We need a small wheeled robot that keeps weeds down along paved road shoulders. It drives along the shoulder, spots weeds on its left with a camera, reaches out sideways and cuts them. It's for our own field research, two a year, and students will keep changing it. Cost matters in a middling way: sensible parts, nothing premium. It works on dry days, in grass and dust, on grades up to 1 in 10.

One person has to lift it, so 15 kg at most, and it must fit the van: 650 mm long, 850 mm wide with the cutter drawn in, 300 mm high. It should reach at least 450 mm past the left tyre, cut a swath of at least 275 mm at 100 mm above the road or lower, and draw the cutter back at least 250 mm within 4 s. Between patches I want 0.25 m/s. Plan on 132 W for driving, seeing and computing, for 3.6 hours, and another 240 W while cutting, for 0.4 hours before anyone has to step in. It carries our mini PC (117 x 112 x 50 mm, two M3 holes underneath 95 mm apart), our clip-on webcam and our depth camera (42 x 42 x 23 mm, two M3 holes 20 mm apart).

People will be rough with it. Allow 100 N up or down on the cutter with the robot held, 150 N up on a wheel, 50 N on a camera, a 100 N stamp on the stop control, and 5 g jolts. It must stop from the machine and from a distance, and never restart by itself. Our workshop has printers, saws, a lathe, a mill, a router, welding and a soldering bench. Outside firms do laser cutting, bending, powder printing, moulding, casting, plating and circuit boards.

---

**1. What the shoulder and its users ask**

I size for 14 kg, or 137 N. A 1 in 10 grade takes 14 N and rolling about 6 N, so 20 N in all. If the cutter's guard meets a post, the tyres can push with about 82 N at most before they slip, 0.6 of the whole weight. The hard case is 100 N on the cutter at full reach, with someone holding the robot.

**2. Three wheels under one flat plate**

Four driven wheels would scrub in turns and add two drives of about 1 kg each, more than the mass in hand. I use two driven wheels in front and one rear castor, set 100 mm toward the cutter's side, where the arm's weight comes.

The deck is 5052 aluminium, 450 x 500 x 4 mm, 2.4 kg. With 150 N on a tyre and only the 72 mm of deck beside the motor plate counted, stress is 150 x 93 / (72 x 4² / 6) = 73 MPa, well under its yield of about 190. A flat plate also lets students drill new holes.

**3. Reaching past the tyre**

A swinging arm pivoted at the deck's edge would be about 400 mm long. To draw in by 250 mm it swings 68° and carries the head 371 mm forward or back. With a 160 mm guard, and the pivot at mid-length, the robot becomes about 780 mm long. It loses to a straight slide of 300 mm stroke.

An arm on one carriage would put 100 N x 0.592 m = 59 N m into that carriage. So the arm has two supports. Its tail rides on a 20 mm rail across the deck, and a 15 mm rail under the arm runs through a second carriage fixed at the left edge. They stand 430 mm apart with the arm in and 130 mm apart with it out. At full reach, 100 N on the head gives 100 x 462 / 130 = 355 N at the tail and 455 N at the edge; the guides are rated 10.3 and 6.37 kN.

The arm is three 20 mm slotted profiles, 500, 267 and 240 mm long, stacked like steps. The top one meets the head 84 mm above the guard's top, so the guard's slope can pass under the deck's edge. The lowest profile alone passes the edge support at full reach: 46,200 N mm / 726 mm³ = 64 MPa.

**4. Driving the slide**

A screw of 8 mm lead must turn at about 470 rpm for 250 mm in 4 s, and its thread lies open to grass dust. A module 1 rack with a 28-tooth pinion needs only a bus servo: 77 rpm gives 113 mm/s unloaded, and about 90 mm/s at 43 N.

Stall would give 3 N m / 14 mm = 214 N. Over the 9 mm of shared face that is 214 / (9 x 1 x 0.35) = 68 MPa in a printed tooth, more than PETG bears. The current limit is therefore 60 N, or 19 MPa. Full stroke is 3.4 turns of the pinion, so a sensor marks home. Rubber buffers end the travel.

**5. A cord, with the motor close above it**

A steel blade would strike stones and kerbs, so I use 1.6 mm nylon cord on a 305 mm circle, 84 mm above the road. At 9,000 rpm its air drag alone is ½ x 1.2 x 1.1 x 0.0016 x 942² x 0.1525⁴ / 4 = 0.13 N m. A 200 W brushed motor rated 0.2 N m leaves some for weeds.

The spool hangs straight on the motor's 5 mm shaft, without a gearbox or more bearings. That is safe only if it hangs short: its cap ends 42.5 mm below the motor's bearing boss, so 82 N there gives 82 x 42.5 / 12.3 = 283 MPa, against a fatigue limit near 280. The 5 mm shaft misses that, and its cross hole for a pin weakens it further. A break would throw the spool, so the shaft has to be 8 mm, at 82 x 42.5 / 50.3 = 69 MPa, which takes another motor, with arbor, cutter plate and shells still to be worked out for it. The 69 MPa leaves out any cross hole: the stress at the new shaft's pin has to be worked out too, then tested. A sprung pawl thrown out by speed lets the spool on by one of eight teeth at each start. The head turns clockwise from above, so drag tightens the spool's screw.

**6. Wheel corners that spare the gearboxes**

A wheel on the gearbox's shaft would put every knock into the gearbox. Each 110 mm wheel has its own steel axle in two 688 bearings, 33 mm apart. The outer one is 10.5 mm from the tyre's middle and takes 150 x 43.5 / 33 = 198 N. An Oldham coupling rated 7 N m passes torque only.

The bearings sit in a printed block on an upright profile. Milled corner blocks above and below the deck hold that post against splaying. The motors give 3 N m each, 6 at peak. The grade asks 20 x 0.055 / 2 = 0.55 N m, and the tyres slip at 2.3.

**7. Two batteries and one stop**

One battery would need 132 x 3.6 + 240 x 0.4 = 571 Wh, and the computer would share the cutter's surges. A 22.2 V, 25 Ah pack feeds everything but the cutter. A 24 V, 5 Ah tool battery feeds the cutter and slides out of its dock by hand.

The main pack comes out for charging, so it stands between low stops on hook and loop tape: 40 cm² x 5 N/cm² = 200 N, against 142 N at 5 g. Tape alone would leave a margin of only 1.4, so a strap rated 250 N also runs round the pack and through two slots in the deck.

A latching button with two contacts drops one relay for wheels and slide and another for the cutter. A radio receiver has a contact in series with each. The first relay holds itself in, so nothing moves again until the start button is pressed. The cutter would run down freely after a stop, so its dropped relay puts a 1.5 ohm resistor across the motor. That passes 24 / 1.5 = 16 A at most, and the relay bears 20. Both buttons face up and back behind the rear edge, for a foot or palm.

**8. Eyes and leads**

The depth camera looks left and 22° down, 188 mm ahead of the spindle; the webcam looks forward from the front right corner. A coiled cord with 1.5 mm² cores follows the stroke, clamped at both ends so that no pull reaches the plugs. Motor and stop cables pass rubber bushes in the deck.

**How two a year are made**

- No moulds: tooling never pays.
- Brackets, blocks, rack and pinion: PETG filament, each laid so that its main load runs along the layers where the shape allows. Bearing seats are bored after printing.
- Curved head shells, guard and spool: PA12 powder, which needs no supports.
- Deck, motor plates, cutter plate, pawl and cord blade: laser-cut. Small and tapped deck holes are drilled.
- Profiles are sawn, corner blocks milled, axles and arbor turned.
- Relay and drive boards: etched outside. On the boards, plugs differ where crossing them would defeat the stop. Plug pairs further along the converters' leads would be alike and could be crossed, so these leads run unbroken.
- Bought: motors, servo, guides, wheels, castor, batteries, converters, controller.

**Order of assembly**

1. Bars, motor plates, posts, corner blocks, gear motors, couplings, wheel blocks and wheels.
2. Castor, rear skid, stop bracket and receiver.
3. Home sensor, fixed rail and edge support; then the arm, built on the bench, lowered and clamped; then the servo with its pinion.
4. The head, built complete and pushed onto the top profile.
5. Boards, computer, cameras and harness; the drive cover after the harness; batteries last, with the main pack's strap.

For service, the spool comes out after one screw, and the tool battery at a button.

**Check against the brief**

- Mass 15 kg: to be weighed; estimated at 13.4 to 13.9 kg, which leaves 1.1 kg for what the cutter's new motor, the flaps, the guard's skid and the boards' components add.
- Length 650 mm: met, 563 from camera bracket to stop button. Width 850: met, 736 with the cutter drawn in, or 826 if its cord stops pointing outward. Height 300: met, 265.
- Reach 450 mm: met, 495. Swath 275: missed, with 219 clear; the cord's circle is 305, but over its inner 86 mm the guard's skirt hangs to 60 mm above the road and bends taller weeds first. For 65 mm of that, which makes 284, the guard's front has to become slit rubber flaps, with the cord blade moved inward past them, to be tested. The flaps have to hang far enough ahead that neither weeds nor freshly fed cord bring flap and cord together. Cut at 100 or lower: met, 84, but the height is fixed and it only tops weeds.
- Draw back 250 mm in 4 s: met by calculation, the full 300 in about 3.3 s at 43 N.
- 0.25 m/s: met, 0.32. Grade 1 in 10: met on torque; there is no holding brake, so creep when parked on it is to be tested, and a wheel chock has to be added to the parts, which have none yet.
- 3.6 hours: not shown yet; the full charge gives 555 Wh / 132 W = 4.2. A 22 Ah pack would give 488 / 132 = 3.7, but the cut-out at 20.7 V leaves some charge unused. Whether cut-out and ageing leave the 132 x 3.6 = 475 Wh needed, 86% of the pack, is to be tested. Cutting 0.4 hours: met by calculation, 120 / 240 = 0.5. A 4 Ah battery would give just 0.4, with nothing spare for losses or ageing.
- Computer and cameras: met, each on its own holes or clip. How well they spot weeds on the left is to be tested.
- 100 N on the cutter: to be tested; I expect the head to sink about 16 mm.
- 150 N on a wheel, 50 N on cameras and the 100 N stamp: to be tested.
- 5 g jolts: the pack's tape has a margin of 1.4 on its rated pull, and the strap by itself 250 / 142 = 1.8; the rest to be tested.
- Stop on the machine and by radio, no self-restart: planned so, but not shown; the relay and drive boards are still bare in the model, and their circuits have to be drawn and tested. The radio's range and the cutter's run-down are to be tested.
- Dry days, grass and dust: to be tested; wipers and the boss round each axle help, but most boards are open and the cutter motor has no seal.
- Cost: not costed; the parts have to be priced before release.

Weak spots still to be mended: standing free with the arm out, the robot tips at an estimated 29 to 39 N on the head, less whatever the new motor adds in weight. Two rear castors would raise that only to about 47 N, so a skid under the guard's skirt has to catch the robot; its place beside the flaps, its fastening and its clearance are still to be worked out. With the arm in, the robot tips at 37 to 58 N on the rear right corner, where a printed skid 30 mm above the road catches it after about 8°; that clearance is to be tested. Braking the cutter works against the spool's screw, and whether the screw stands it is to be tested.

**To be done next**

1. Work out and draw the cutter's 8 mm shaft with the motor and parts to fit it, the guard's flaps with the cord blade moved inward, the guard's skid, a wheel chock, and the relay and drive boards' circuits with their components: the model that follows has none of these yet.
2. Hold its release until all of them are in, the parts have been priced, and one robot built that way has been weighed and has passed the tests named above.

design.py (build123d, millimetres) builds the pieces and their assembly, and ends with product, the parts list, where each made piece names the folder of its shop programs. Its other words: bodies: what moves as one, the first standing still; joins: how the copies of a body hold; joints: a tree, each at 0 in the pose drawn; after: joints that move first; holds_by: the pair that keeps a setting, or hand, or load; stops: copies that meet at the end of a range; couples: gears, screws, belts and cables; followers: pushed along until they touch; rolls: how it runs on the floor; springs: their two ends; cables: drawn only; order: each copy with the way it comes from, and how far; show: about six seconds of the product at work; comes_out: pulls right out; along: threaded on before the wire is fixed; yearly: how many are made in a year; spec: the ratings, loads, sizes and flows of such a product; drives: what moves each axis; tools: tool points with their payload. Part 1 of 5:

FILE: design.py
import math
from functools import cache

from build123d import *


UP = (Align.CENTER, Align.CENTER, Align.MIN)
DOWN = (Align.CENTER, Align.CENTER, Align.MAX)
CUT = Mode.SUBTRACT
LEFT, RIGHT, REAR, FRONT, ABOVE, BELOW = (1, 0, 0), (-1, 0, 0), (0, 1, 0), (0, -1, 0), (0, 0, 1), (0, 0, -1)  # the robot drives toward -y
SIDES = (1, -1)

# ---- Fasteners
CLEAR = {2: 2.4, 2.5: 2.9, 2.9: 3.2, 3: 3.4, 3.5: 3.9, 4: 4.5, 4.2: 4.6, 5: 5.5, 6: 6.6, 8: 9}
PILOT = {2.9: 2.3, 3.5: 2.7, 4.2: 3.3}  # for tapping screws in plastics
PITCH = {2: 0.4, 2.5: 0.45, 3: 0.5, 4: 0.7, 5: 0.8, 6: 1, 8: 1.25}
CAP_HEAD = {2: (3.8, 1.5), 2.5: (4.5, 2), 3: (5.5, 2.5), 4: (7, 3), 5: (8.5, 4), 6: (10, 5), 8: (13, 6)}  # ISO 4762: head, key
BUTTON_HEAD = {3: (5.7, 1.65, 2), 4: (7.6, 2.2, 2.5)}  # ISO 7380: head, height, key
PAN_HEAD = {2.9: (5.5, 2.4), 3.5: (6.6, 2.9), 4.2: (8, 3.5)}  # tapping screws: head, height
LOCK_NUT = {5: (8, 4.7, 6.2), 6: (10, 5.2, 7)}  # ISO 7040: across flats, hexagon, height
SLOT_NUT, SLOT_NUT_END, SLOT_NUT_BEVEL, SLOT_NUT_RIB, SLOT_NUT_BALL = (11.5, 8, 3.6), 4, 1.2, (5.8, 1.2), 2
CIRCLIP_T, CIRCLIP_GROOVE, CIRCLIP_SLOT, CIRCLIP_B, CIRCLIP_LUG, CIRCLIP_GAP, CIRCLIP_EYE = 0.8, 7.6, 0.9, 1.5, 3.2, 1.8, 1.2  # DIN 471 8
SPRING_PIN_D, SPRING_PIN_L, SPRING_PIN_WALL, SPRING_PIN_SLOT = 2, 16, 0.4, 0.24  # ISO 8752
P_CLIP_D, P_CLIP_W, P_CLIP_T, P_CLIP_HOLE, P_CLIP_SCREW, P_CLIP_END, P_CLIP_GRIP = 7, 10, 1.2, 4.4, 11.5, 16.5, 2.6
STANDOFF_AF, STANDOFF_STUD, BOARD_SPACER_D = 5.5, 6, 6
FIT = 0.2  # play a side where a printed piece is pushed on
PRESS = 0.08  # tightness of a metal ring in a printed bore
LEAD_IN = 0.5

# ---- Deck
DECK_W, DECK_L, DECK_R, DECK_Z = 450, 500, 12, 130
DECK_T, DECK_CHAMFER = 4, 0.4
UNDER_Z = DECK_Z - DECK_T
EDGE_X = DECK_W / 2
SPARE_HOLES = [(193, -166), (194, -224), (78, -224), (-35, 237), (214, 29)]  # M3
GROMMETS = [(8, 16), (30, 16)]
GROMMET_HOLE, GROMMET_BORE, GROMMET_RIM, GROMMET_LIP, GROMMET_BARB = 16, 12, 19, 1.5, 0.5
CABLE_CLIP, CABLE_CLIP_EYE = (22, 20, 1.5), (14, 6)
CABLE_CLIPS = [(22, -80, 0), (-52, 62, 45), (-120, 80, 55), (-120, -50, 90), (120, -40, 90), (120, -125, 40),
               (-140, -130, 100)]  # x, y, turn

# ---- Slotted profile 20 x 20, slot 6
PROFILE, PROFILE_R, PROFILE_BORE = 20, 1, 4.2
SLOT_W, SLOT_LIP, SLOT_ROOM, SLOT_SIDE, SLOT_DEEP, SLOT_FLOOR = 6.2, 1.6, 11, 3.4, 6, 5.8
HALF = PROFILE / 2

# ---- Wheel corners
AXLE_Y, WHEEL_X, TYRE_D, TYRE_W = -181, 291, 110, 48
AXLE_Z = TYRE_D / 2
LUGS, LUG_H, LUG_W, LUG_SWEEP, RIB_W, TYRE_DROP = 28, 3, 6, 18, 6, 6
RIM_D, RIM_W, RIM_WALL, RIM_WEB, SPOKES = 72, 42, 2.5, 4, 6
BAR_L, BAR_SCREW_PITCH = 58, 28
POST_L, POST_TOP = 70, 151
POST_X, TIE_Z = EDGE_X + HALF, DECK_Z + HALF
POST_BOLT_Z = TIE_Z - POST_TOP + POST_L
CORNER_L, CORNER_SCREW_Y, CORNER_GRIP, CORNER_SINK = 32, 20, 5.5, 8
DIMPLE, DIMPLE_D, DIMPLE_DEEP = (12, 16), 3, 1
BLOCK_X, BLOCK_T, BLOCK_BELOW, BLOCK_GRIP = EDGE_X + PROFILE, 15, 12, 10.6
BLOCK_SCREWS_Z = (TIE_Z, 92)
BOSS_D, BOSS_L, BOSS_BORE = 25, 38, 13.6
BEARING_BORE, BEARING_D, BEARING_W, BEARING_INNER, BEARING_OUTER = 8, 16, 5, 10.6, 11  # 688
SHOULDER_D, SHOULDER_L, JOURNAL_D, COLLAR_D, SHIM_T, AXLE_PLAY = 10, 1, 7.99, 14, 0.5, 0.2
HUB_HEX, HUB_HEX_L, HUB_END, STUB_D, THREAD_FROM, AXLE_END = 12, 6, 55.5, 6, 57, 68  # 12 mm wheel hexagon
CIRCLIP_Z = -SHIM_T - AXLE_PLAY - CIRCLIP_SLOT
MOTOR_X, MOTOR_PLATE_T, MOTOR_PLATE_R, MOTOR_PLATE_W, MOTOR_PLATE_BEND, DRIVER_HOLE = 198, 3, 19, 72, 4, 9
MOTOR_PLATE_TOP, MOTOR_PLATE_FOOT, MOTOR_PLATE_SIDE = UNDER_Z - AXLE_Z, EDGE_X - 1 - MOTOR_X, 20
COUPLING_D, COUPLING_HUB, COUPLING_DISC, COUPLING_TENON, COUPLING_GRIP = 30, 11, 11, (8, 4.5), 10.5  # Oldham coupling
GEAR_D, GEAR_L, CAN_D, CAN_L, ENCODER_D, ENCODER_L = 36, 39.5, 35.8, 57, 32, 14  # planetary gear motor 36
GEAR_BOSS, GEAR_BOSS_H, GEAR_PCD, GEAR_DEEP = 22, 2.5, 28, 7
GEAR_SHAFT, GEAR_SHAFT_L, GEAR_FLAT, GEAR_FLAT_L = 8, 20, 3, 15
COUPLING_L, COUPLING_X = 2 * COUPLING_HUB + COUPLING_DISC, MOTOR_X + GEAR_SHAFT_L - COUPLING_GRIP
AXLE_START, AXLE_FLAT_L = COUPLING_X + COUPLING_L - COUPLING_GRIP - BLOCK_X, COUPLING_GRIP + 1

# ---- Castor; it stands toward the cutter's side, where the arm's weight comes
CASTOR_X, CASTOR_Y, CASTOR_D, CASTOR_W, CASTOR_H, CASTOR_TRAIL = 100, 180, 75, 25, 100, 30
CASTOR_PLATE, CASTOR_HOLES, CASTOR_T, CASTOR_HOLE = (77, 67), (61.5, 51.5), 2.5, 8.2
CASTOR_HUB, CASTOR_AXLE, CASTOR_RACE, CASTOR_RACE_H = 32, 8, 50, 9
SPACER_H, SPACER_SIZE, SPACER_WINDOW, SPACER_FLANGE, SPACER_SCREWS = UNDER_Z - CASTOR_H, (80, 70), (42, 50), (104, 36, 6), (94, 20)
SPACER_INSERT_L = 12
SKID_AT, SKID_W, SKID_H, SKID_FLANGE, SKID_HOLES = (-198, 222), 20, UNDER_Z - 30, (44, 44, 6), (32, 32)  # ends 30 above the road

# ---- Slide
SLIDE_Y, STROKE = 113, 300
FIXED_RAIL = dict(length=400, width=20, height=15.5, waist=14.6, pitch=60, hole=6, head=9.5, sink=8.5)
TAIL_CARRIAGE = dict(height=28, gap=6, width=59, body=42, flange=9, length=67, steel=45, holes=(32, 49), thread=6, deep=9)
MOVING_RAIL = dict(length=380, width=15, height=10, waist=12.6, pitch=40, hole=3.5, head=6, sink=4.5)
GUIDE_CARRIAGE = dict(height=16, gap=4, width=32, body=32, flange=5, length=58.8, steel=43.4, holes=(25, 25), thread=3, deep=5)
FIXED_RAIL_X, TAIL_X, GUIDE_X = -93, -234, 195.5
BEAM_Z = DECK_Z + TAIL_CARRIAGE["height"]
LOWER_BEAM, MIDDLE_BEAM, UPPER_BEAM = (-262, 238), (-29, 238), (60, 300)
BEAM_AXES_Z = [BEAM_Z + HALF + k * PROFILE for k in range(3)]
MOVING_RAIL_X, MOVING_RAIL_USED = LOWER_BEAM[1] - MOVING_RAIL["length"] / 2, (0, 1, 2, 4, 5, 7)
END_BLOCK, END_BLOCK_GRIP, END_BLOCK_SINK, END_BEAM_GRIP = (56, 64, 30), 16, 11.5, 7
CARRIAGE_SLEEVE, CARRIAGE_WASHER = (8, 6.4, END_BLOCK_GRIP), (11, 6.4, 1.6)  # outside, bore, length; they keep the screws' preload off the plastic
TIE_PLATE_T, TIE_PLATE_H, TIE_PLATES_X = 7.5, 58, (UPPER_BEAM[0] + HALF, LOWER_BEAM[1] - HALF)
SUPPORT_L, SUPPORT_W, SUPPORT_FOOT_W, SUPPORT_LIP, SUPPORT_HOLES = 57, 37, 54, 4, (45, 45)
SUPPORT_H = TAIL_CARRIAGE["height"] - GUIDE_CARRIAGE["height"]
FOOT_T = 4
BUFFER_D, BUFFER_H, BUFFER_SPREAD = 11, 12, 17
HOME_BUFFER = (6, 3.1, 10)  # outside, bore, length; it stands in the moving rail's last counterbore
BUFFER_OUT_X = TAIL_X + STROKE + TAIL_CARRIAGE["length"] / 2 + BUFFER_D / 2
SENSOR, SENSOR_AT, SENSOR_HOLES = (10, 27, 12), (-219, 149.5), [(0, -2), (0, 8)]  # its nose is 2 from the carriage's steel
MODULE, PRESSURE_ANGLE, PINION_TEETH, PINION_W, TOOTH_THINNING = 1, 20, 28, 11, 0.15
TOOTH_PITCH, PINION_R = math.pi * MODULE, MODULE * PINION_TEETH / 2
RACKS, RACK_TEETH, RACK_T, RACK_PITCH_LINE, RACK_BELOW, RACK_SCREW_END, RACK_GRIP = 4, 26, 10, 7, 7, 10, 7.5
RACK_L, RACK_TONGUE = RACK_TEETH * TOOTH_PITCH, (40, SLOT_W - FIT, 1.4)
PINION_X, PINION_Z = 141, BEAM_AXES_Z[0] + RACK_PITCH_LINE + PINION_R
RACK_END_X = PINION_X + 3 * TOOTH_PITCH
SERVO_W, SERVO_H, SERVO_L, SERVO_TOP, SERVO_FACE_Y = 28.5, 46.5, 34, 11.25, 89
HORN_D, HORN_T, HORN_PCD, HORN_DEEP, HORN_PILOT, PINION_GRIP = 20.5, 2, 16, 4, 8, 7
SERVO_SCREW_DROP, SERVO_SCREW_PITCH, SERVO_SCREW_DEEP = 27, 12, 4
STAND_W, STAND_L, STAND_CHEEK, STAND_FOOT_W, STAND_HOLES = 38.5, 40, 16, 51, [(22.5, -12), (-22.5, 15)]
STAND_H = PINION_Z + SERVO_TOP - SERVO_H - DECK_Z

# ---- Cutter head; heights are from the guard's top
HEAD_X, HEAD_Z = 358, 124
ARM_H = BEAM_AXES_Z[2] - HEAD_Z
ADAPTER_W, ADAPTER_R, ADAPTER_L, ADAPTER_SOCKET, ADAPTER_SCREW_AT = 32, 8, 18, 14, 7
SPIGOT_W, SPIGOT_L, SPIGOT_SCREWS_Y, SPIGOT_GRIP = 24, 8, (-7, 7), 4.5
ADAPTER_X = UPPER_BEAM[1] - ADAPTER_SOCKET
DISC_R, DISC_T, DISC_RECESS_R, DISC_FOOT_W = 37, 16, 30, 52
DISC_BAND, DISC_BAND_L, DISC_BAND_DEEP = (3.5, 12.5), 44, 1
DISC_X = ADAPTER_X + ADAPTER_L - HEAD_X
BUTTRESS = (35, 27, 12)  # radius at the disc, radius at the dome, length
HOUSING_ROWS = [(12, 0, 55), (32, -2.5, 56.5), (34, 0, 54.5), (68, 5, 48)]  # height, middle, radius
HOUSING_ROOM = [(12, 0, 51), (28, 0, 51), (56, 4.5, 45)]
HOUSING_TOP, HOUSING_ROOF = HOUSING_ROWS[-1][0], HOUSING_ROOM[-1][0]
BAND_VENT, BAND_VENT_ARC, CONE_VENT, CONE_VENT_ANGLE = (17, 20), (25, 85), (12, 3.5, 38), 42
DOME_X, DOME_FOOT, DOME_STEP, DOME_TOP, DOME_FOOT_R, DOME_R, DOME_CROWN = 7, 62, 88, 130, 38, 41, 20
DOME_VENTS, DOME_VENT_Z, DOME_VENT_SIZE, DOME_BEAD = (58, 68, 78, 88, 98), 97, (4, 3), (84, 2)  # the bead's height and radius
SHELL_WALL, NECK_R = 2.5, 29
NECK_SCREW_R, NECK_SCREWS, NECK_BOSS_H, DOME_SCREW_R, DOME_SCREWS, DOME_BOSS_H, SCREW_BOSS_D = 25.3, 4, 9.5, 33.5, (30, 95), 13, 7.4
SHELL_BOSSES, SHELL_BOSS_D, SHELL_GRIP, SHELL_DOWEL_D = [(38, 98), (-24, 104)], 10.4, 5, 6.4
CRADLES = [(24, 22.4), (56, 21.2)]  # height over the motor's face, radius
WIRE_HOLE_X, WIRE_HOLE_D = -16, 10
LOOP_ANGLES, LOOP_W, LOOP_IN, LOOP_OUT, LOOP_UNDER, LOOP_TOP, LOOP_BEND = (120, -120), 20, 42, 48, 133, 141, 17
LOOP_BOSS_D, LOOP_HEX, LOOP_HEX_DEEP, LOOP_BLEND, LOOP_BLEND_W = 32, 14, 3, 30, 3
RING_H, RING_R, RING_TOP_R, RING_BORE_R, RING_WALL = HOUSING_ROWS[0][0], 56, 54.5, 37, 3
RING_LUGS, RING_SCREW_Z, RING_SCREW_R, RING_LUG, RING_NOTCH = (140, -140, 0), 20, 53.5, (7, 12, 13), (4, 5, 3)
HOUSING_TAB = (RING_NOTCH[0] - 2 * FIT, 5, 1.8)  # two of them clock the ring by its notches
GUARD_SCREW_R, GUARD_SCREWS = 46, 4
GUARD_T, GUARD_LIP, GUARD_HUB_R, GUARD_R, GUARD_SKIRT = 3, 10, 63, 162, -64
GUARD_SLOPE = [(92, 0), (140, -14), (157, -24), (GUARD_R, -34)]  # radius, height
GUARD_BLENDS, GUARD_EDGE = (100, 30), 2.5
GUARD_STEP, GUARD_STEP_ARC = [(80, -1), (86, -0.2), (114, -4), (116, -8)], 64  # raised round the rating plate: radius, height
GUARD_PANEL, GUARD_PANEL_ARC = [(94, -3), (98, -1.8), (136, -11), (141, -16)], (110, 138)  # raised toward each end
GUARD_FIELD, GUARD_FIELD_ARC, GUARD_FIELD_DEEP = (115, 132), (-130, -112), 0.5  # sunk in the front panel: radii, angles
GUARD_END, GUARD_FILLET, GUARD_NOTCH, GUARD_NOTCH_R = [(-7, 50), (-53, 166)], 8, (-66, -36), 10
EDGER_AT, EDGER_D, EDGER_TOP, EDGER_HEX, EDGER_DEEP = (-56, 135), 27, -5, 10, 6
BLADE_R, BLADE_ANGLE, BLADE_W, BLADE_H, BLADE_T, BLADE_TOP, BLADE_BEVEL = 153.5, -120, 18, 29, 0.5, -33, 25
BLADE_HOLES, BLADE_FREE, BLADE_PAD_T, BLADE_PAD_SLOPE = [(13, -17), (13, -25)], 7, 6.5, 5
# The motor stands low in the shells' neck, so that the spool housing's foot is within 39 of its bearing.
CUTTER_FACE, CUTTER_D, CUTTER_L, CUTTER_RING_D, CUTTER_RING = -5, 42, 70, 44.5, (10, 44)  # 795 can motor
CUTTER_BOSS, CUTTER_BOSS_H, CUTTER_SCREWS, CUTTER_SHAFT, CUTTER_SHAFT_L, CUTTER_TAG_Y = 17.5, 4.5, 29, 5, 22, 14
CUTTER_PLATE_D, CUTTER_PLATE_T, CUTTER_VENT_D = 2 * NECK_R, 2, 6
ARBOR_D, ARBOR_L, ARBOR_HEX, ARBOR_HEX_L, ARBOR_BORE_L, ARBOR_THREAD_L = 16, 13, 10, 15, 17, 9.5
ARBOR_TOP, ARBOR_PIN_Z = CUTTER_FACE - 6, CUTTER_FACE - 16
ARBOR_SHOULDER, ARBOR_FOOT = ARBOR_TOP - ARBOR_L, ARBOR_TOP - ARBOR_L - ARBOR_HEX_L
DRUM_TOP, DRUM_FOOT, DRUM_R, DRUM_WALL, DRUM_ROOF, DRUM_BOSS_R, DRUM_BOSS_FOOT = -16, -48, 34, 2.5, 3, 9, -43.8  # spool housing
VANES, VANE = 12, (18, 1.6, 5)
RIB_FOOT, PAWL_RIB_W, BALANCE_RIB_W, SPIN_PLAY = DRUM_TOP - 11, 10, 18, 0.3  # the wider rib, eyelet and cord together balance the pawl
PAWL_T, PAWL_TOP, PAWL_IN, PAWL_SHOULDER, PAWL_OUT, PAWL_TONGUE, PAWL_PEG, PAWL_TRAVEL = 4, DRUM_TOP - 2.4, 10.5, 17.5, 24, 4, 4, 3.5
SPRING_D, SPRING_WIRE, SPRING_COILS, SPRING_FREE, SPRING_L = 4, 0.45, 11, 17, 12.5  # lets the pawl out at about 3000 rpm
SPRING_Z = PAWL_TOP - FIT - SPRING_D / 2
SPOOL_R, SPOOL_CORE_R, SPOOL_FLANGE, ANCHOR_R, ANCHOR_D = 30, 16, 2, 18, 2.2
SPOOL_TOP, SPOOL_FOOT = RIB_FOOT - SPIN_PLAY, DRUM_BOSS_FOOT + FIT
FEED_TEETH, FEED_TOOTH = 8, 3  # each start pays out one tooth, about 15 mm of cord
CAP_FOOT, CAP_R, CAP_SCREW_Z, CAP_HUB_R, CAP_WALL, CAP_LUG = -52, 24, -47, 13, 2, (6, 3)
CORD_D, CORD_Z, CORD_TIP_R, CORD_WOUND_R, CORD_ANGLE = 1.6, -40, 152.5, 26, 205
EYELET_BORE, EYELET_RIM, EYELET_DOME, EYELET_SHEET, EYELET_ROLL, EYELET_GRIP = 5, 9.5, 1.1, 0.2, 0.9, 1.6  # eyelet 5 with washer
EYELET_R, EYELET_HOLE = DRUM_R - 0.4, 5.8

# ---- Batteries
PACK, PACK_Y, PACK_PAD = (92, 228, 66), -109, (75, 46)
PACK_TAPE, PACK_TAPE_PITCH = (80, 25, 1.5), 140  # hook and loop strips across the pack's underside, each half as mated
STOP_WALL, STOP_H, STOP_FLANGE, STOP_PLAY = 12, 15, 7, 1
PACK_STRAP, STRAP_SLOT = (25, 1.5), (3, 27)  # the strap's width and thickness; it runs round pack and deck
CORNER_STOP_ARM, SIDE_STOP_L, SIDE_STOP_SHIFT = 30, 70, 50  # the side stop stands behind the strap
STOP_HOLE = STOP_WALL + STOP_FLANGE / 2
CORNER_STOP_HOLES = [(-STOP_HOLE, CORNER_STOP_ARM - 4), (CORNER_STOP_ARM - 4, -STOP_HOLE), (-STOP_HOLE, -STOP_HOLE)]
SIDE_STOP_HOLES = [(STOP_HOLE, SIDE_STOP_L / 2 - 4), (STOP_HOLE, 4 - SIDE_STOP_L / 2), (STOP_HOLE, 0)]
DOCK_AT, DOCK, DOCK_HOLE_X, DOCK_HOLES_Y = (121.5, -158.5), (93, 107), 43, (-6, 50, 24, -30)
DOCK_RAIL_X, DOCK_RAIL_T, DOCK_LIP, DOCK_TOP, DOCK_STOP_Y, DOCK_PLAY, DOCK_FLARE = 31, 6, 4, 13, 31, 0.4, (3, 14)
LATCH_Y, LATCH_W, LATCH_L, LATCH_BITE, LATCH_LEAD, LATCH_TRAVEL, LATCH_WEB = -42, 20, 8, 3, 5, 3.5, 3
TOOL_PACK_W, TOOL_PACK_Y, TOOL_PACK_TOP, TOOL_PACK_NOSE, TOOL_PACK_SEAM = 82, (-79, 50), 52, (13, 13), 29
TOOL_GRIP, TOOL_GRIP_Y, TOOL_BUTTON, TOOL_SCREWS = (64, 18, 5), -48, (46, 5, 8), (56, -72)
TOOL_TOWER_X, TOOL_TOWER_SINK = 22, 3
CONTACTS, CONTACTS_Y, CONTACT_HOLES, CONTACT_BLADES = (44, 16, 8), 42, [(17, 0), (-17, 0)], (8, -8)

# ---- Computer and cameras
PC_AT, PC, PC_R, PC_BASE, PC_LID, PC_RIM = (-135, -116), (117, 112, 50), 8, 6, 3, 1.5
PC_SCREWS, PC_BUTTON, PC_BUTTON_D, PC_VENT, PC_VENT_Z = [(47.5, 0), (-47.5, 0)], (-42, -34), 9, (75, 9), 31  # VESA bracket holes
PC_USB_X, PC_JACK_X, PC_PORT_Z = (-44, -17), 39, 21
USB_NOSE, USB_BODY, MICRO_NOSE, MICRO_BODY = (12, 4.5, 8), (15, 8, 24), (7, 2, 5), (11, 7, 16)  # USB A and micro B
JACK_NOSE, JACK_BODY = (5.5, 9), (10, 26)
CONTACT_GRIP = 0.06  # a socket's springs press on its plug
HUB_BASE_AT, HUB_BASE, HUB_BASE_HOLE = (-172, 20), (54, 84), (-19, -32)
USB_HUB, USB_HUB_Y, USB_HUB_EAR, USB_HUB_PORTS = (40, 44, 18), 10, (16, 9, 2), (-13, 0, 13)
USB_HUB_HOLES = [(0, s * (USB_HUB[1] + USB_HUB_EAR[1]) / 2) for s in SIDES]
WEBCAM_X, WEBCAM_Y, WEBCAM_Z, WEBCAM_TILT = -155, -253, 192, 30
WEBCAM, WEBCAM_HOOD, WEBCAM_BACK, WEBCAM_LENS = (104, 18, 28), (62, 56, 19), 14, 18
WEBCAM_BASE, WEBCAM_BASE_Y, WEBCAM_BASE_HOLES = (67, 57, 8), -251, (60, 44)
CAMERA_POST, CAMERA_POST_SCREWS = (54, 22, 24), [(18, -5), (-18, -5)]
CLIP_W, CLIP_T, CLIP_TOE, CLIP_KNUCKLE = 46, 5, 13, (9, 40)
CLIP_LEG, CLIP_LEG_HINGE, CLIP_LEG_SLOT = (34, 56, 4), (7, 28), (6, 16)  # its rear leg, folded out: size, hinge, cable slot
TIE_W, TIE_T, TIE_TAIL, TIE_H = 2.5, 1, 16, 20
DEPTH_AT, DEPTH_FOOT, DEPTH_HOLES, DEPTH_W, DEPTH_TILT = (204, -75), (34, 67, FOOT_T), (23, 58), 50, 22
DEPTH_BACK_L, DEPTH_BACK_T, DEPTH_CHEEK, DEPTH_UP = 46, 4, [(25, 31), (17, 16)], 39
DEPTH_CAMERA, DEPTH_CAMERA_R, DEPTH_SCREWS = (42, 42, 23), 6, [(0, 10), (0, -10)]  # two M3, 20 apart
DEPTH_SEAM_Z, DEPTH_SEAM = 14, 0.5

# ---- Electrics
PCB_T, PCB_HOLE, MATED_H = 1.6, 3.2, {"XT30": 20, "Mega-Fit": 24, "NV": 16.5, "VH": 16.5, "XH": 9.8, "PH": 8}  # a plug on its header, up to where the leads leave it
TRAY_AT, TRAY, TRAY_WALL, TRAY_SEAT = (128, -25.5), (116, 85, 14), 2.5, 6
CONTROLLER, CONTROLLER_HOLES, PIN_ROW, PIN_ROW_H = (105, 75), (96, 66), (14.5, 10), 8.5
CONTROLLER_SOCKETS = [*[((10 + 14 * k, -33), (12.5, 5)) for k in range(3)], ((49, 19), (5, 18))]  # three for the servo bus, one for 12 V
BRIDGE_L, BRIDGE_TOP, BRIDGE_T, BRIDGE_POST_D = 68, 31, 3, 7
RELAY_BOARD, RELAY_BOARD_HOLES, RELAY_BOARD_X, RELAY_SPACER = (53, 70), (45, 62), -18.5, 10
# The cutter's plug is a Molex Mega-Fit (5.7 pitch, 23 A), so it can't be swapped with the tool battery's XT30
RELAY_PLUGS = {"battery": ((-12, -29), "XT30"), "cutter": ((-8, 29), "Mega-Fit"), "armed": ((21, -7), "XH"), "signal": ((10, 29), "XH")}
CUTTER_PLUG_PEG, CUTTER_PLUG_PEG_D = (-5.6, -3.5), 1.8  # from the middle between its pins
CORD_CLIP_X, BOARD_CLIP_AT, BOARD_CLIP_BOSS = 15, (-31, 23), (9, 13, 10)
CONVERTER_AT, CONVERTER, CONVERTER_HOLES, CONVERTER_SEAT, CONVERTER_STACK = (-104, 43), (52, 70), (44, 62), 8, 50
CONVERTER_BASE, CONVERTER_BASE_Y, CONVERTER_BASE_HOLES = (54, 104), -16, [(-20, -60), (20, -60)]
CONVERTER_TERMINALS, CONVERTER_TERMINAL = [(10, 29), (10, -29)], (10, 8, 10)
DRIVE_AT, DRIVE_BOARD, DRIVE_BOARD_HOLES, DRIVE_SPACER = (2.5, 52), (88, 46), (80, 38), 5
# The converters' plugs are JST VH (3.96 pitch) and NV (5 pitch), so they can't be swapped: only the second is cut at a stop
DRIVE_PLUGS = {"pack": ((-30, -17), "XT30"), "computer": ((-19.5, -16.5), "VH"), "twelve": ((-9.5, -16.5), "NV"), "right": ((8, -11), "XH"),
               "left": ((30, -11), "XH"), "stop": ((3.5, -18.5), "PH"), "armed": ((26.5, -18.5), "PH"), "logic": ((16, 17), "PH"),
               "cells": ((-41, 9.5), "PH")}
COVER, COVER_WALL, COVER_EAR, COVER_HOLES = (95, 52, 32), 2, (9, 14, FOOT_T), [(52, 14), (-52, -14)]
COVER_NOTCH, COVER_NOTCH_X = (34, 14), -20  # over the three power plugs
COVER_SLOT = (6, 26)  # for the cell monitor's leads
MONITOR_AT, MONITOR, MONITOR_EAR, MONITOR_SOCKET_Y = (-66, 53), (18, 38, 10), (10, 8, 2), -6
MONITOR_HOLES = [(0, s * (MONITOR[1] + MONITOR_EAR[1]) / 2) for s in SIDES]
RECEIVER_AT, RECEIVER, RECEIVER_EAR, AERIAL, AERIAL_AT = (-130, 155), (60, 40, 22), (9, 16, 2), (8, 50), (-20, 10)
RECEIVER_HOLES = [(s * (RECEIVER[0] + RECEIVER_EAR[0]) / 2, 0) for s in SIDES]
STOP_AT, STOP_BRACKET, STOP_BRACKET_T = (-8, 197), (100, 69, 97), 3  # width, flange, panel; beside the castor, which bears a stamp
STOP_SLOPE, STOP_DOWN, STOP_X, STOP_HOLE_D = 35, 75, 20, 16.2  # the buttons are so far down the sloping panel
STOP_BRACKET_HOLES, STOP_RIBS_X, STOP_TAG_GRID = [(s * 30, y) for y in (-31, -57) for s in SIDES], (-48.5, -10, 48.5), (9, 13)
STOP_CABLE_AT, STOP_CABLE_HOLE = (-5, -16), 8  # through the ribs
START_X, START_D, START_HEAD, START_KEY, START_TRAVEL, START_THREAD, START_DEEP, START_TAGS = -30, 12, (14, 1.5), (9, 2), 1.5, 12, 18, 5
START_NUT_Z, START_NUT_H = -2, 3
BUTTON_D, BUTTON_COLLAR, BUTTON_CAP, BUTTON_RISE, BUTTON_TRAVEL, BUTTON_NECK, BUTTON_DEEP = 16, (20, 5), (30, 14), 27, 4, 9.5, 28
XT90, WHITE_PLUG, BRANCH_L = (22, 11, 30), (11, 8, 16), 28
SHEATH, PACK_PLUG_L, PLUG_SEAM, FUSE, FUSE_SUNK = (24, 15, 38), 11, 1, (3.8, 11, 9), 5  # the fuse is underneath
BALANCE_PLUG, BALANCE_POLES, BALANCE_PITCH, BALANCE_SUNK = (20, 4, 8), 7, 2.5, 6  # JST XH, as a six-cell charger takes it
MOTOR_PLUG, HANK_TIE = (14, 6, 10), (5, 22)
COIL_D, COIL_PITCH, COIL_CORD = 14, 7.5, P_CLIP_D
HANK_PITCH, MOTOR_CABLE_BEND = 4.5, 10


def facing(point, way=ABOVE, across=None):
    """A place whose z points along way."""
    return Location(Plane(point, x_dir=across, z_dir=way))


def on_deck(x, y, turn=0):
    return Location((x, y, DECK_Z), (0, 0, turn))


def grid(size):
    """The corners of a rectangle, in order round it."""
    return [(sx * size[0] / 2, sy * size[1] / 2) for sx, sy in ((1, -1), (1, 1), (-1, 1), (-1, -1))]


def polar(radius, angle, z=0, x=0):
    return (x + radius * math.cos(math.radians(angle)), radius * math.sin(math.radians(angle)), z)


def outward(radius, angle, z, x=0):
    """A place on a circle, its z pointing away from the middle and its y up."""
    return facing(polar(radius, angle, z, x), polar(1, angle), polar(1, angle + 90))


def through(d, points):
    with Locations(*points):
        Hole(d / 2)


def bore(d, depth, *places):
    """Blind holes that go down from each place."""
    with Locations(*places):
        Cylinder(d / 2, depth, align=DOWN, mode=CUT)


def screw_seat(d, sink, grip, *places, room=60):
    """A clearance hole under each place, and room for head and driver above it."""
    with Locations(*places):
        Cylinder(CLEAR[d] / 2, grip, align=DOWN, mode=CUT)
        Cylinder(sink / 2, room, align=UP, mode=CUT)


def turned(*outline, rounds=()):
    """Half a section about z, as (radius, height), with (corner, radius) for each rounded corner."""
    with BuildSketch(Plane.XZ) as section:
        Polygon(*outline, align=None)
        for corner, radius in rounds:
            fillet(section.vertices().sort_by_distance(outline[corner] + (0,))[0], radius)
    return section.sketch


def hexagon(flats, z):
    with BuildSketch(Plane.XY.offset(z)) as section:
        RegularPolygon(flats / 2, 6, major_radius=False, rotation=30)
    return section.sketch


def plate(size, radius, z=0, at=(0, 0)):
    with BuildSketch(Plane.XY.offset(z)) as outline:
        with Locations(at):
            RectangleRounded(size[0], size[1], radius)
    return outline.sketch


# ================================================================ Standard parts

@cache
def make_cap_screw(d, length):
    head, key = CAP_HEAD[d]
    with BuildPart() as screw:
        revolve(turned((0, -length), (0.39 * d, -length), (d / 2, 0.12 * d - length), (d / 2, 0), (head / 2, 0), (head / 2, 0.9 * d),
                       (0.45 * head, d), (0, d)), Axis.Z)
        extrude(hexagon(key, d), -0.55 * d, mode=CUT)
    return screw.part


@cache
def make_button_screw(d, length):
    head, height, key = BUTTON_HEAD[d]
    with BuildPart() as screw:
        with BuildSketch(Plane.XZ):
            with BuildLine():
                Polyline((0.22 * head, height), (0, height), (0, -length), (d / 2, -length), (d / 2, 0), (head / 2, 0),
                         (head / 2, 0.15 * height))
                RadiusArc((0.22 * head, height), (head / 2, 0.15 * height), 0.6 * head)
            make_face()
        revolve(axis=Axis.Z)
        extrude(hexagon(key, height), -0.65 * height, mode=CUT)
    return screw.part


@cache
def make_tapping_screw(d, length):
    head, height = PAN_HEAD[d]
    with BuildPart() as screw:
        revolve(turned((0, -length), (0.1 * d, -length), (d / 2, 0.8 * d - length), (d / 2, 0), (head / 2, 0), (head / 2, 0.58 * height),
                       (0.33 * head, height), (0, height)), Axis.Z)
        with Locations((0, 0, height)):
            Box(0.5 * head, 0.12 * head, height, mode=CUT)
            Box(0.12 * head, 0.5 * head, height, mode=CUT)
    return screw.part


@cache
def make_set_screw(d, length):
    with BuildPart() as screw:
        revolve(turned((0, -length), (0.39 * d, -length), (d / 2, 0.12 * d - length), (d / 2, 0), (0, 0)), Axis.Z)
        extrude(hexagon(d / 2, 0), -0.4 * d, mode=CUT)
    return screw.part


@cache
def make_lock_nut(d):
    flats, body, height = LOCK_NUT[d]
    with BuildPart() as nut:
        extrude(hexagon(flats, 0), body)
        Cylinder(0.46 * flats, height, align=UP)
        Hole(d / 2)
    return nut.part


@cache
def make_slot_nut(d):
    long, wide, high = SLOT_NUT
    with BuildPart() as nut:
        with Locations((long / 2 - SLOT_NUT_END, 0, 0)):
            Box(long, wide, high, align=DOWN)
            chamfer(nut.edges().filter_by(Axis.X).group_by(Axis.Z)[0], SLOT_NUT_BEVEL)
            Box(long, *SLOT_NUT_RIB, align=UP)
        with Locations((long - SLOT_NUT_END - SLOT_NUT_BALL, 0, SLOT_NUT_BALL / 2 + SLOT_LIP - SLOT_DEEP)):
            Sphere(SLOT_NUT_BALL / 2)  # sprung against the slot's floor, it keeps the nut where it is set
        Hole(d / 2)
    return nut.part


def make_circlip():
    inner, lug = CIRCLIP_GROOVE / 2, 2 * CIRCLIP_EYE
    across = (CIRCLIP_GAP + lug) / 2
    with BuildPart() as ring:
        with BuildSketch():
            with Locations((0, 0.2 * CIRCLIP_B)):
                Circle(inner + 0.8 * CIRCLIP_B)
            with Locations(*[(s * across, -0.6 * inner) for s in SIDES]):
                Rectangle(lug, inner + CIRCLIP_LUG, align=DOWN[1:])
            Circle(inner + CIRCLIP_LUG, mode=Mode.INTERSECT)
            Circle(inner, mode=CUT)
            Rectangle(CIRCLIP_GAP, 2 * CIRCLIP_GROOVE, align=DOWN[1:], mode=CUT)
        extrude(amount=CIRCLIP_T)
        through(CIRCLIP_EYE, [(s * across, -inner - CIRCLIP_LUG / 2) for s in SIDES])
    return ring.part


def make_spring_pin():
    with BuildPart() as pin:
        Cylinder(SPRING_PIN_D / 2, SPRING_PIN_L, align=DOWN)
        chamfer(pin.edges().filter_by(GeomType.CIRCLE), SPRING_PIN_WALL / 2)
        Hole(SPRING_PIN_D / 2 - SPRING_PIN_WALL)
        Box(SPRING_PIN_D, SPRING_PIN_SLOT, SPRING_PIN_L, align=(Align.MIN, Align.CENTER, Align.MAX), mode=CUT)
    return pin.part


def make_p_clip():
    middle = P_CLIP_D / 2 + P_CLIP_T
    with BuildPart() as clip:
        with BuildSketch(Plane.XZ):
            Rectangle(P_CLIP_END, P_CLIP_GRIP, align=Align.MIN)  # its two legs, screwed shut
            with Locations((0, middle)):
                Circle(middle)
                Circle(P_CLIP_D / 2, mode=CUT)
        extrude(amount=P_CLIP_W / 2, both=True)
        fillet(clip.edges().filter_by(Axis.Z).group_by(Axis.X)[-1], 0.4 * P_CLIP_W)
        through(P_CLIP_HOLE, [(P_CLIP_SCREW, 0)])
    return clip.part


@cache
def make_insert(d, length):
    with BuildPart() as insert:
        Cylinder((d + 1) / 2, length, align=DOWN)
        Hole(d / 2)
    return insert.part


@cache
def make_standoff(length):
    with BuildPart() as standoff:
        extrude(hexagon(STANDOFF_AF, 0), length)
        Cylinder(1.5, STANDOFF_STUD, align=DOWN)
        bore(3, min(STANDOFF_STUD, length - 1), (0, 0, length))
    return standoff.part


@cache
def make_sleeve(outside, inside, length):
    with BuildPart() as sleeve:
        Cylinder(outside / 2, length, align=UP)
        Hole(inside / 2)
    return sleeve.part


def make_grommet():
    neck, bore_r = GROMMET_HOLE / 2, GROMMET_BORE / 2
    with BuildPart() as grommet:
        revolve(turned((bore_r, GROMMET_LIP), (GROMMET_RIM / 2, GROMMET_LIP), (GROMMET_RIM / 2, 0), (neck, 0), (neck, -DECK_T),
                       (neck + GROMMET_BARB, -DECK_T),
                       (neck - GROMMET_BARB, -DECK_T - 2), (bore_r, -DECK_T - 2)), Axis.Z)
    return grommet.part


def make_cable_clip():
    high = CABLE_CLIP[2]
    with BuildPart() as clip:
        extrude(plate(CABLE_CLIP, 2), high)
        with Locations((0, 0, high)):
            Box(CABLE_CLIP_EYE[0] + 3, 5, CABLE_CLIP_EYE[1] + 1.5, align=UP)
            Box(CABLE_CLIP_EYE[0], 5, CABLE_CLIP_EYE[1], align=UP, mode=CUT)
        with Locations((CABLE_CLIP_EYE[0] / 2, 0, high)):
            Box(4, 5, 2.5, align=UP, mode=CUT)  # the cables are pushed in here
    return clip.part


# ================================================================ Deck and wheel corners

def make_deck():
    with BuildPart() as deck:
        extrude(plate((DECK_W, DECK_L), DECK_R), -DECK_T)
        chamfer(deck.faces().filter_by(Axis.Z).edges(), DECK_CHAMFER)  # the robot is carried by this rim, and cables pass round it
        for point in STRAP_SLOTS:
            extrude(plate(STRAP_SLOT, 1, at=point), -DECK_T, mode=CUT)
        for d, points in (*DECK_CUT.items(), *DECK_DRILLED.items(), *DECK_TAPPED.items()):
            through(d, points)
    return deck.part


def profile_section():
    flank = [(0, SLOT_W / 2), (-SLOT_LIP, SLOT_W / 2), (-SLOT_LIP, SLOT_ROOM / 2), (-SLOT_SIDE, SLOT_ROOM / 2),
             (-SLOT_DEEP, SLOT_FLOOR / 2)]
    with BuildSketch() as section:
        RectangleRounded(PROFILE, PROFILE, PROFILE_R)
        with PolarLocations(HALF, 4):
            Polygon(*flank, *[(x, -y) for x, y in reversed(flank)], align=None, mode=CUT)
        Circle(PROFILE_BORE / 2, mode=CUT)
    return section.sketch


def profile(length):
    with BuildPart() as bar:
        extrude(profile_section(), length)
    return bar.part


def make_wheel_bar():
    return profile(BAR_L)


def make_wheel_post():
    with BuildPart() as post:
        extrude(profile_section(), POST_L)
        bore(CLEAR[4], PROFILE, facing((HALF, 0, POST_BOLT_Z), LEFT))
    return post.part


def corner_outline():
    with BuildSketch() as outline:
        with BuildLine():
            Polyline((0, CORNER_L), (0, 0), (PROFILE, 0), (PROFILE, CORNER_L - PROFILE))
            RadiusArc((0, CORNER_L), (PROFILE, CORNER_L - PROFILE), PROFILE)
        make_face()
    return outline.sketch


def make_corner_block():
    with BuildPart() as block:
        extrude(corner_outline(), HALF, both=True)
        screw_seat(4, CORNER_SINK, CORNER_GRIP, *CORNER_SEATS)
        bore(DIMPLE_D, DIMPLE_DEEP, facing((*DIMPLE, HALF)), facing((*DIMPLE, -HALF), BELOW))
    return block.part


def make_wheel_block():
    flare = BOSS_D / 2 - HALF
    with BuildPart() as block:
        extrude(plate((PROFILE, POST_TOP - AXLE_Z + BLOCK_BELOW), 1, at=(0, (POST_TOP - AXLE_Z - BLOCK_BELOW) / 2)), BLOCK_T)
        revolve(turned((0, BLOCK_T), (HALF - LEAD_IN, BLOCK_T), (HALF - LEAD_IN, BLOCK_T + 1), (BOSS_D / 2, BLOCK_T + 3 * flare),
                       (BOSS_D / 2, BOSS_L), (0, BOSS_L)), Axis.Z)
        seat, ledge = (BEARING_D - PRESS) / 2, BEARING_D / 2 - 0.25
        revolve(turned((0, 0), (seat + 0.3, 0), (seat, 0.3), (seat, BEARING_W), (ledge, BEARING_W), (BOSS_BORE / 2, BEARING_W + 1.2),
                       (BOSS_BORE / 2, BOSS_L - BEARING_W),
                       (seat, BOSS_L - BEARING_W), (seat, BOSS_L - LEAD_IN), (seat + LEAD_IN, BOSS_L), (0, BOSS_L)), Axis.Z, mode=CUT)
        screw_seat(4, CORNER_SINK, BLOCK_GRIP, *BLOCK_SEATS)
    return block.part


def journal_outline():
    """From the coupling's end up to the collar, as (radius, height)."""
    return [(JOURNAL_D / 2 - LEAD_IN, AXLE_START), (JOURNAL_D / 2, AXLE_START + LEAD_IN), (JOURNAL_D / 2, BOSS_L), (SHOULDER_D / 2, BOSS_L),
            (SHOULDER_D / 2, BOSS_L + SHOULDER_L), (COLLAR_D / 2 - LEAD_IN, BOSS_L + SHOULDER_L), (COLLAR_D / 2, BOSS_L + SHOULDER_L + LEAD_IN)]


def stub_outline():
    """From the threaded end up to the collar."""
    return [(STUB_D / 2 - 0.7, AXLE_END), (STUB_D / 2, AXLE_END - 0.7), (STUB_D / 2, HUB_END), (HUB_HEX / 2 - LEAD_IN, HUB_END),
            (COLLAR_D / 2, HUB_END - (COLLAR_D - HUB_HEX) / 2 - LEAD_IN)]


def make_axle():
    with BuildPart() as axle:
        revolve(turned((0, AXLE_START), *journal_outline(), *reversed(stub_outline()), (0, AXLE_END)), Axis.Z)
        with BuildSketch(Plane.XY.offset(HUB_END)):
            Circle(COLLAR_D)
            add(hexagon(HUB_HEX, 0), mode=CUT)
        extrude(amount=-HUB_HEX_L, mode=CUT)
        add(make_sleeve(COLLAR_D, CIRCLIP_GROOVE, CIRCLIP_SLOT).moved(rise(CIRCLIP_Z)), mode=CUT)
        with Locations((0, -GEAR_FLAT - GEAR_SHAFT / 2, AXLE_START)):
            Box(GEAR_SHAFT, GEAR_SHAFT, AXLE_FLAT_L, align=UP, mode=CUT)
    return axle.part


def make_coupling_hub():
    with BuildPart() as hub:
        Cylinder(COUPLING_D / 2, COUPLING_HUB + COUPLING_TENON[1], align=UP)
        chamfer(hub.edges().group_by(Axis.Z)[0], LEAD_IN)
        with Locations(*[(0, s * (COUPLING_TENON[0] + COUPLING_D) / 2, COUPLING_HUB) for s in SIDES]):
            Box(COUPLING_D, COUPLING_D, COUPLING_TENON[1], align=UP, mode=CUT)
        with BuildSketch():
            Circle(GEAR_SHAFT / 2)
            with Locations((GEAR_FLAT + GEAR_SHAFT / 2, 0)):
                Rectangle(GEAR_SHAFT, GEAR_SHAFT, mode=CUT)
        extrude(amount=COUPLING_HUB, mode=CUT)
        bore(4, COUPLING_D / 2, COUPLING_SEAT)
    return hub.part


def make_coupling_disc():
    with BuildPart() as disc:
        Cylinder(COUPLING_D / 2, COUPLING_DISC)
        with Locations((0, 0, -COUPLING_DISC / 2), facing((0, 0, COUPLING_DISC / 2), BELOW, REAR)):
            Box(COUPLING_D, *COUPLING_TENON, align=UP, mode=CUT)
    return disc.part

def motor_plate_leg(top):
    """The leg that carries the gearbox, up to a height over the axle."""
    with BuildSketch() as leg:
        Circle(MOTOR_PLATE_R)
        with Locations((0, MOTOR_PLATE_TOP - MOTOR_PLATE_SIDE)):
            Rectangle(MOTOR_PLATE_W, top - MOTOR_PLATE_TOP + MOTOR_PLATE_SIDE, align=UP[1:])
        with BuildLine():
            Polyline(*[(s * x, y) for s in SIDES for x, y in MOTOR_PLATE_FLANK[::s]], close=True)
        make_face()
        Circle((GEAR_BOSS + 0.3) / 2, mode=CUT)
        with Locations((0, MOTOR_PLATE_TOP - MOTOR_PLATE_T - CORNER_SCREW_Y)):
            Circle(DRIVER_HOLE / 2, mode=CUT)  # reaches the screw in the post
    return leg.sketch


def make_motor_plate():
    t, top, outer = MOTOR_PLATE_T, MOTOR_PLATE_TOP, MOTOR_PLATE_BEND + MOTOR_PLATE_T
    with BuildPart() as motor_plate:
        extrude(motor_plate_leg(top - outer), t)
        through(CLEAR[3], GEAR_HOLES)
        with BuildSketch(Plane.YZ):
            with Locations((top - outer, outer)):
                Circle(outer)
                Circle(MOTOR_PLATE_BEND, mode=CUT)
                Rectangle(outer, outer, align=(Align.MIN, Align.MAX), mode=Mode.INTERSECT)
            with Locations((top - t, outer)):
                Rectangle(t, MOTOR_PLATE_FOOT - outer, align=Align.MIN)
        extrude(amount=MOTOR_PLATE_W / 2, both=True)
        fillet(motor_plate.edges().filter_by(Axis.Y).group_by(Axis.Z)[-1], t)
        bore(CLEAR[4], t, *[facing((x, top, z), REAR) for x, z in MOTOR_PLATE_HOLES])
    return motor_plate.part


def make_gearbox():
    with BuildPart() as box:
        Cylinder(GEAR_D / 2, GEAR_L, align=DOWN)
        chamfer(box.edges().filter_by(GeomType.CIRCLE), 0.4)
        Cylinder(GEAR_BOSS / 2, GEAR_BOSS_H, align=UP)
        bore(3, GEAR_DEEP, *GEAR_HOLES)
        Cylinder(GEAR_SHAFT / 2 + 0.1, 2 * GEAR_DEEP, mode=CUT)
    return box.part


def make_wheel_motor():
    with BuildPart() as motor:
        with Locations((0, 0, -GEAR_L)):
            Cylinder(CAN_D / 2, CAN_L, align=DOWN)
        fillet(motor.edges().group_by(Axis.Z)[0], 1)
        with Locations((0, 0, -GEAR_L - CAN_L)):
            Cylinder(ENCODER_D / 2, ENCODER_L, align=DOWN)  # encoder under its cap
        with Locations((0, -7, -GEAR_L - CAN_L - ENCODER_L)):
            Box(15, 5, 4.5, align=DOWN)  # keyed six-way plug
    return motor.part


def make_gear_shaft():
    with BuildPart() as shaft:
        with Locations((0, 0, -GEAR_DEEP)):
            Cylinder(GEAR_SHAFT / 2, GEAR_SHAFT_L + GEAR_DEEP, align=UP)
        chamfer(shaft.edges().group_by(Axis.Z)[-1], 0.4)
        with Locations((GEAR_FLAT + GEAR_SHAFT / 2, 0, GEAR_SHAFT_L)):
            Box(GEAR_SHAFT, GEAR_SHAFT, GEAR_FLAT_L, align=DOWN, mode=CUT)
    return shaft.part


def tyre_section(crown, side, foot):
    with BuildSketch(Plane.XZ) as section:
        with BuildLine():
            Polyline((crown - TYRE_DROP, -side), (foot + 4, -side), (foot, -RIM_W / 2), (foot, RIM_W / 2), (foot + 4, side),
                     (crown - TYRE_DROP, side))
            ThreePointArc((crown - TYRE_DROP, -side), (crown, 0), (crown - TYRE_DROP, side))
        make_face()
    return section.sketch


def tyre_lug(side):
    start, end = (-LUG_SWEEP / 2, side * (RIB_W / 2 + 1)), (LUG_SWEEP / 2 - 2, side * TYRE_W / 2)
    bow = ((start[0] + end[0]) / 2 + 2.5, (start[1] + end[1]) / 2)
    with BuildPart() as lug:
        with BuildSketch(Plane.YZ.offset(TYRE_D / 2 - 12)):
            with BuildLine():
                for shift in (-LUG_W / 2, LUG_W / 2):
                    ThreePointArc(*[(y + shift, z) for y, z in (start, bow, end)])
                for y, z in (start, end):
                    Line((y - LUG_W / 2, z), (y + LUG_W / 2, z))
            make_face()
        extrude(amount=14, dir=LEFT)
        revolve(tyre_section(TYRE_D / 2 - 0.1, TYRE_W / 2 + 1, RIM_D / 2), Axis.Z, mode=Mode.INTERSECT)
    return lug.part


def make_tyre():
    lugs = [tyre_lug(side) for side in SIDES]
    with BuildPart() as tyre:
        revolve(tyre_section(TYRE_D / 2 - LUG_H, TYRE_W / 2 - 1, RIM_D / 2), Axis.Z)
        add(make_sleeve(TYRE_D, TYRE_D - 4 * LUG_H, RIB_W).moved(Location((0, 0, -RIB_W / 2))))
        with PolarLocations(0, LUGS):
            add(lugs)
    return tyre.part


def make_rim():
    seat, inner = BLOCK_X + HUB_END - WHEEL_X, RIM_D / 2 - RIM_WALL
    with BuildPart() as rim:
        Cylinder(RIM_D / 2, RIM_W)
        Cylinder(inner, RIM_W, mode=CUT)
        with Locations((0, 0, seat + RIM_WEB)):
            Cylinder(HUB_HEX, HUB_HEX_L + RIM_WEB - LEAD_IN, align=DOWN)
            with PolarLocations((inner + HUB_HEX) / 2, SPOKES):
                Box(inner - HUB_HEX + 2, 7, HUB_HEX_L, align=DOWN)
        extrude(hexagon(HUB_HEX + 0.1, seat), -HUB_HEX_L, mode=CUT)
        Hole(STUB_D / 2 + 0.1)
    return rim.part


def make_castor_spacer():
    with BuildPart() as spacer:
        extrude(plate(SPACER_SIZE, 8), SPACER_H)
        extrude(plate(SPACER_FLANGE, 5), SPACER_FLANGE[2])
        extrude(plate(SPACER_WINDOW, 8), SPACER_H, mode=CUT)
        through(CLEAR[4], grid(SPACER_SCREWS))
        bore(9, SPACER_INSERT_L + 3, *[(x, y, SPACER_H) for x, y in grid(CASTOR_HOLES)])
    return spacer.part


def make_rear_skid():
    """Catches the robot when its rear right corner, which has no wheel, is pressed down."""
    with BuildPart() as skid:
        extrude(plate((SKID_W, SKID_W), 5), SKID_H)
        chamfer(skid.edges().group_by(Axis.Z)[-1], 2)
        extrude(plate(SKID_FLANGE, 5), SKID_FLANGE[2])
        through(CLEAR[4], grid(SKID_HOLES))
    return skid.part


def make_castor_plate():
    crown = CASTOR_T + CASTOR_RACE_H + CASTOR_T
    with BuildPart() as top:
        extrude(plate(CASTOR_PLATE, 6), -CASTOR_T)
        through(CASTOR_HOLE, grid(CASTOR_HOLES))
        revolve(turned((0, -CASTOR_T), (18, -CASTOR_T), (23, -CASTOR_T - 4), (5, -CASTOR_T - 4), (5, -crown - 0.2), (7.4, -crown - 0.2),
                       (4.8, -crown - 2.6), (0, -crown - 2.6)), Axis.Z)  # upper race and king pin
    return top.part


def make_castor_fork():
    top, axle, wide = -CASTOR_T - CASTOR_RACE_H, CASTOR_D / 2 - CASTOR_H, CASTOR_HUB + 2 * CASTOR_T
    with BuildPart() as fork:
        with BuildSketch(Plane.XZ):
            with Locations((-CASTOR_TRAIL, axle)):
                Circle(1.3 * CASTOR_AXLE)
            with Locations((0, top - CASTOR_RACE_H / 2)):
                Rectangle(CASTOR_RACE, CASTOR_RACE_H)
            make_hull()
        extrude(amount=wide / 2, both=True)
        with Locations((0, 0, top - CASTOR_T)):
            Box(2 * CASTOR_H, CASTOR_HUB, CASTOR_H, align=DOWN, mode=CUT)
        with Locations((0, 0, top)):
            Cone(CASTOR_RACE / 2, 23, CASTOR_RACE_H / 2, align=UP)  # lower race
            Cylinder(5.1, 3 * CASTOR_RACE_H, mode=CUT)
        with Locations(facing((-CASTOR_TRAIL, 0, axle), REAR)):
            Cylinder(CASTOR_AXLE / 2, wide + 12)
        with BuildSketch(*[Plane((-CASTOR_TRAIL, s * wide / 2, axle), LEFT, (0, s, 0)) for s in SIDES]):  # bolt head and nut
            RegularPolygon(6.5, 6, major_radius=False)
        extrude(amount=5)
    return fork.part


def make_castor_wheel():
    with BuildPart() as wheel:
        Cylinder(CASTOR_D / 2, CASTOR_W)
        fillet(wheel.edges().filter_by(GeomType.CIRCLE), 4)
        bore(0.7 * CASTOR_D, 7, facing((0, 0, CASTOR_W / 2)), facing((0, 0, -CASTOR_W / 2), BELOW))
        Cylinder(9, CASTOR_HUB - 0.4)
        Hole(CASTOR_AXLE / 2 + 0.1)
    return wheel.part


# ================================================================ Slide

def rail_section(rail, play=0):
    w, n, h = rail["width"] / 2 + play, rail["waist"] / 2 + play, rail["height"]
    flank = [(w, -play), (w, 0.45 * h), (n, 0.58 * h), (n, 0.68 * h), (w, 0.8 * h), (w, 0.95 * h + play), (w - 0.05 * h, h + play)]
    with BuildSketch(Plane.YZ) as section:
        Polygon(*flank, *[(-y, z) for y, z in reversed(flank)], align=None)
    return section.sketch


def rail_holes(rail):
    count = int((rail["length"] - 12) // rail["pitch"]) + 1
    return [(k - (count - 1) / 2) * rail["pitch"] for k in range(count)]


def make_rail(rail):
    with BuildPart() as bar:
        extrude(rail_section(rail), rail["length"] / 2, both=True)
        with Locations(*[(x, 0, rail["height"]) for x in rail_holes(rail)]):
            CounterBoreHole(rail["hole"] / 2, rail["head"] / 2, rail["sink"])
    return bar.part


def make_carriage(rail, size):
    with BuildPart() as carriage:
        with Locations((0, 0, size["height"])):
            Box(size["steel"], size["body"], size["height"] - size["gap"], align=DOWN)
            Box(size["steel"], size["width"], size["flange"], align=DOWN)
        extrude(rail_section(rail, 0.1), size["length"], both=True, mode=CUT)
        bore(size["thread"], size["deep"], *[(x, y, size["height"]) for x, y in grid(size["holes"])])
    return carriage.part


def make_carriage_wipers(rail, size):
    with BuildPart() as wipers:
        with Locations(*[(s * (size["length"] + size["steel"]) / 4, 0, size["gap"]) for s in SIDES]):
            Box((size["length"] - size["steel"]) / 2, size["body"] - 1, size["height"] - size["gap"] - 0.6, align=UP)
        extrude(rail_section(rail, 0.1), size["length"], both=True, mode=CUT)
    return wipers.part


def make_lower_beam():
    return profile(LOWER_BEAM[1] - LOWER_BEAM[0])


def make_middle_beam():
    return profile(MIDDLE_BEAM[1] - MIDDLE_BEAM[0])


def make_upper_beam():
    return profile(UPPER_BEAM[1] - UPPER_BEAM[0])


def make_end_block():
    with BuildPart() as block:
        Box(*END_BLOCK, align=UP)
        Box(END_BLOCK[0], PROFILE + 2 * FIT, PROFILE, align=UP, mode=CUT)
        chamfer([e for e in block.edges().filter_by(Axis.X) if e.center().Z < 1 or e.center().Z > PROFILE + 1], LEAD_IN)
        screw_seat(TAIL_CARRIAGE["thread"], END_BLOCK_SINK, END_BLOCK_GRIP, *END_BLOCK_SEATS)
        bore(CARRIAGE_SLEEVE[0] + FIT, END_BLOCK_GRIP, *END_BLOCK_SEATS)
        screw_seat(4, 8, END_BEAM_GRIP, *END_BEAM_SEATS)
    return block.part


def make_tie_plate():
    with BuildPart() as tie:
        extrude(plate((PROFILE, TIE_PLATE_H), 1), TIE_PLATE_T)
        through(CLEAR[4], TIE_PLATE_HOLES)
    return tie.part


def make_carriage_support():
    with BuildPart() as support:
        extrude(plate((SUPPORT_L, SUPPORT_FOOT_W), 1), FOOT_T)
        Box(SUPPORT_L, SUPPORT_W, SUPPORT_H + SUPPORT_LIP, align=UP)
        with Locations((0, 0, SUPPORT_H)):
            Box(SUPPORT_L, GUIDE_CARRIAGE["width"] + 2 * FIT, SUPPORT_LIP, align=UP, mode=CUT)
        chamfer(support.edges().filter_by(Axis.X).group_by(Axis.Z)[-1], LEAD_IN)
        through(CLEAR[3], grid(SUPPORT_HOLES) + grid(GUIDE_CARRIAGE["holes"]))
    return support.part


def make_rack():
    lean, root, tip = math.tan(math.radians(PRESSURE_ANGLE)), RACK_PITCH_LINE - 1.25 * MODULE, RACK_PITCH_LINE + MODULE
    half = (TOOTH_PITCH / 2 - TOOTH_THINNING) / 2
    with BuildPart() as rack:
        with BuildSketch():
            with Locations((0, (root - RACK_BELOW) / 2)):
                Rectangle(RACK_L, root + RACK_BELOW)
            with GridLocations(TOOTH_PITCH, 0, RACK_TEETH, 1):
                Polygon((-half - 1.25 * MODULE * lean, root), (half + 1.25 * MODULE * lean, root), (half - MODULE * lean, tip),
                        (MODULE * lean - half, tip), align=None)
        extrude(amount=RACK_T)
        Box(*RACK_TONGUE, align=DOWN)  # lies in the beam's slot
        chamfer(rack.edges().group_by(Axis.Z)[0], LEAD_IN)
        screw_seat(3, 6.4, RACK_GRIP, *RACK_SEATS)
    return rack.part
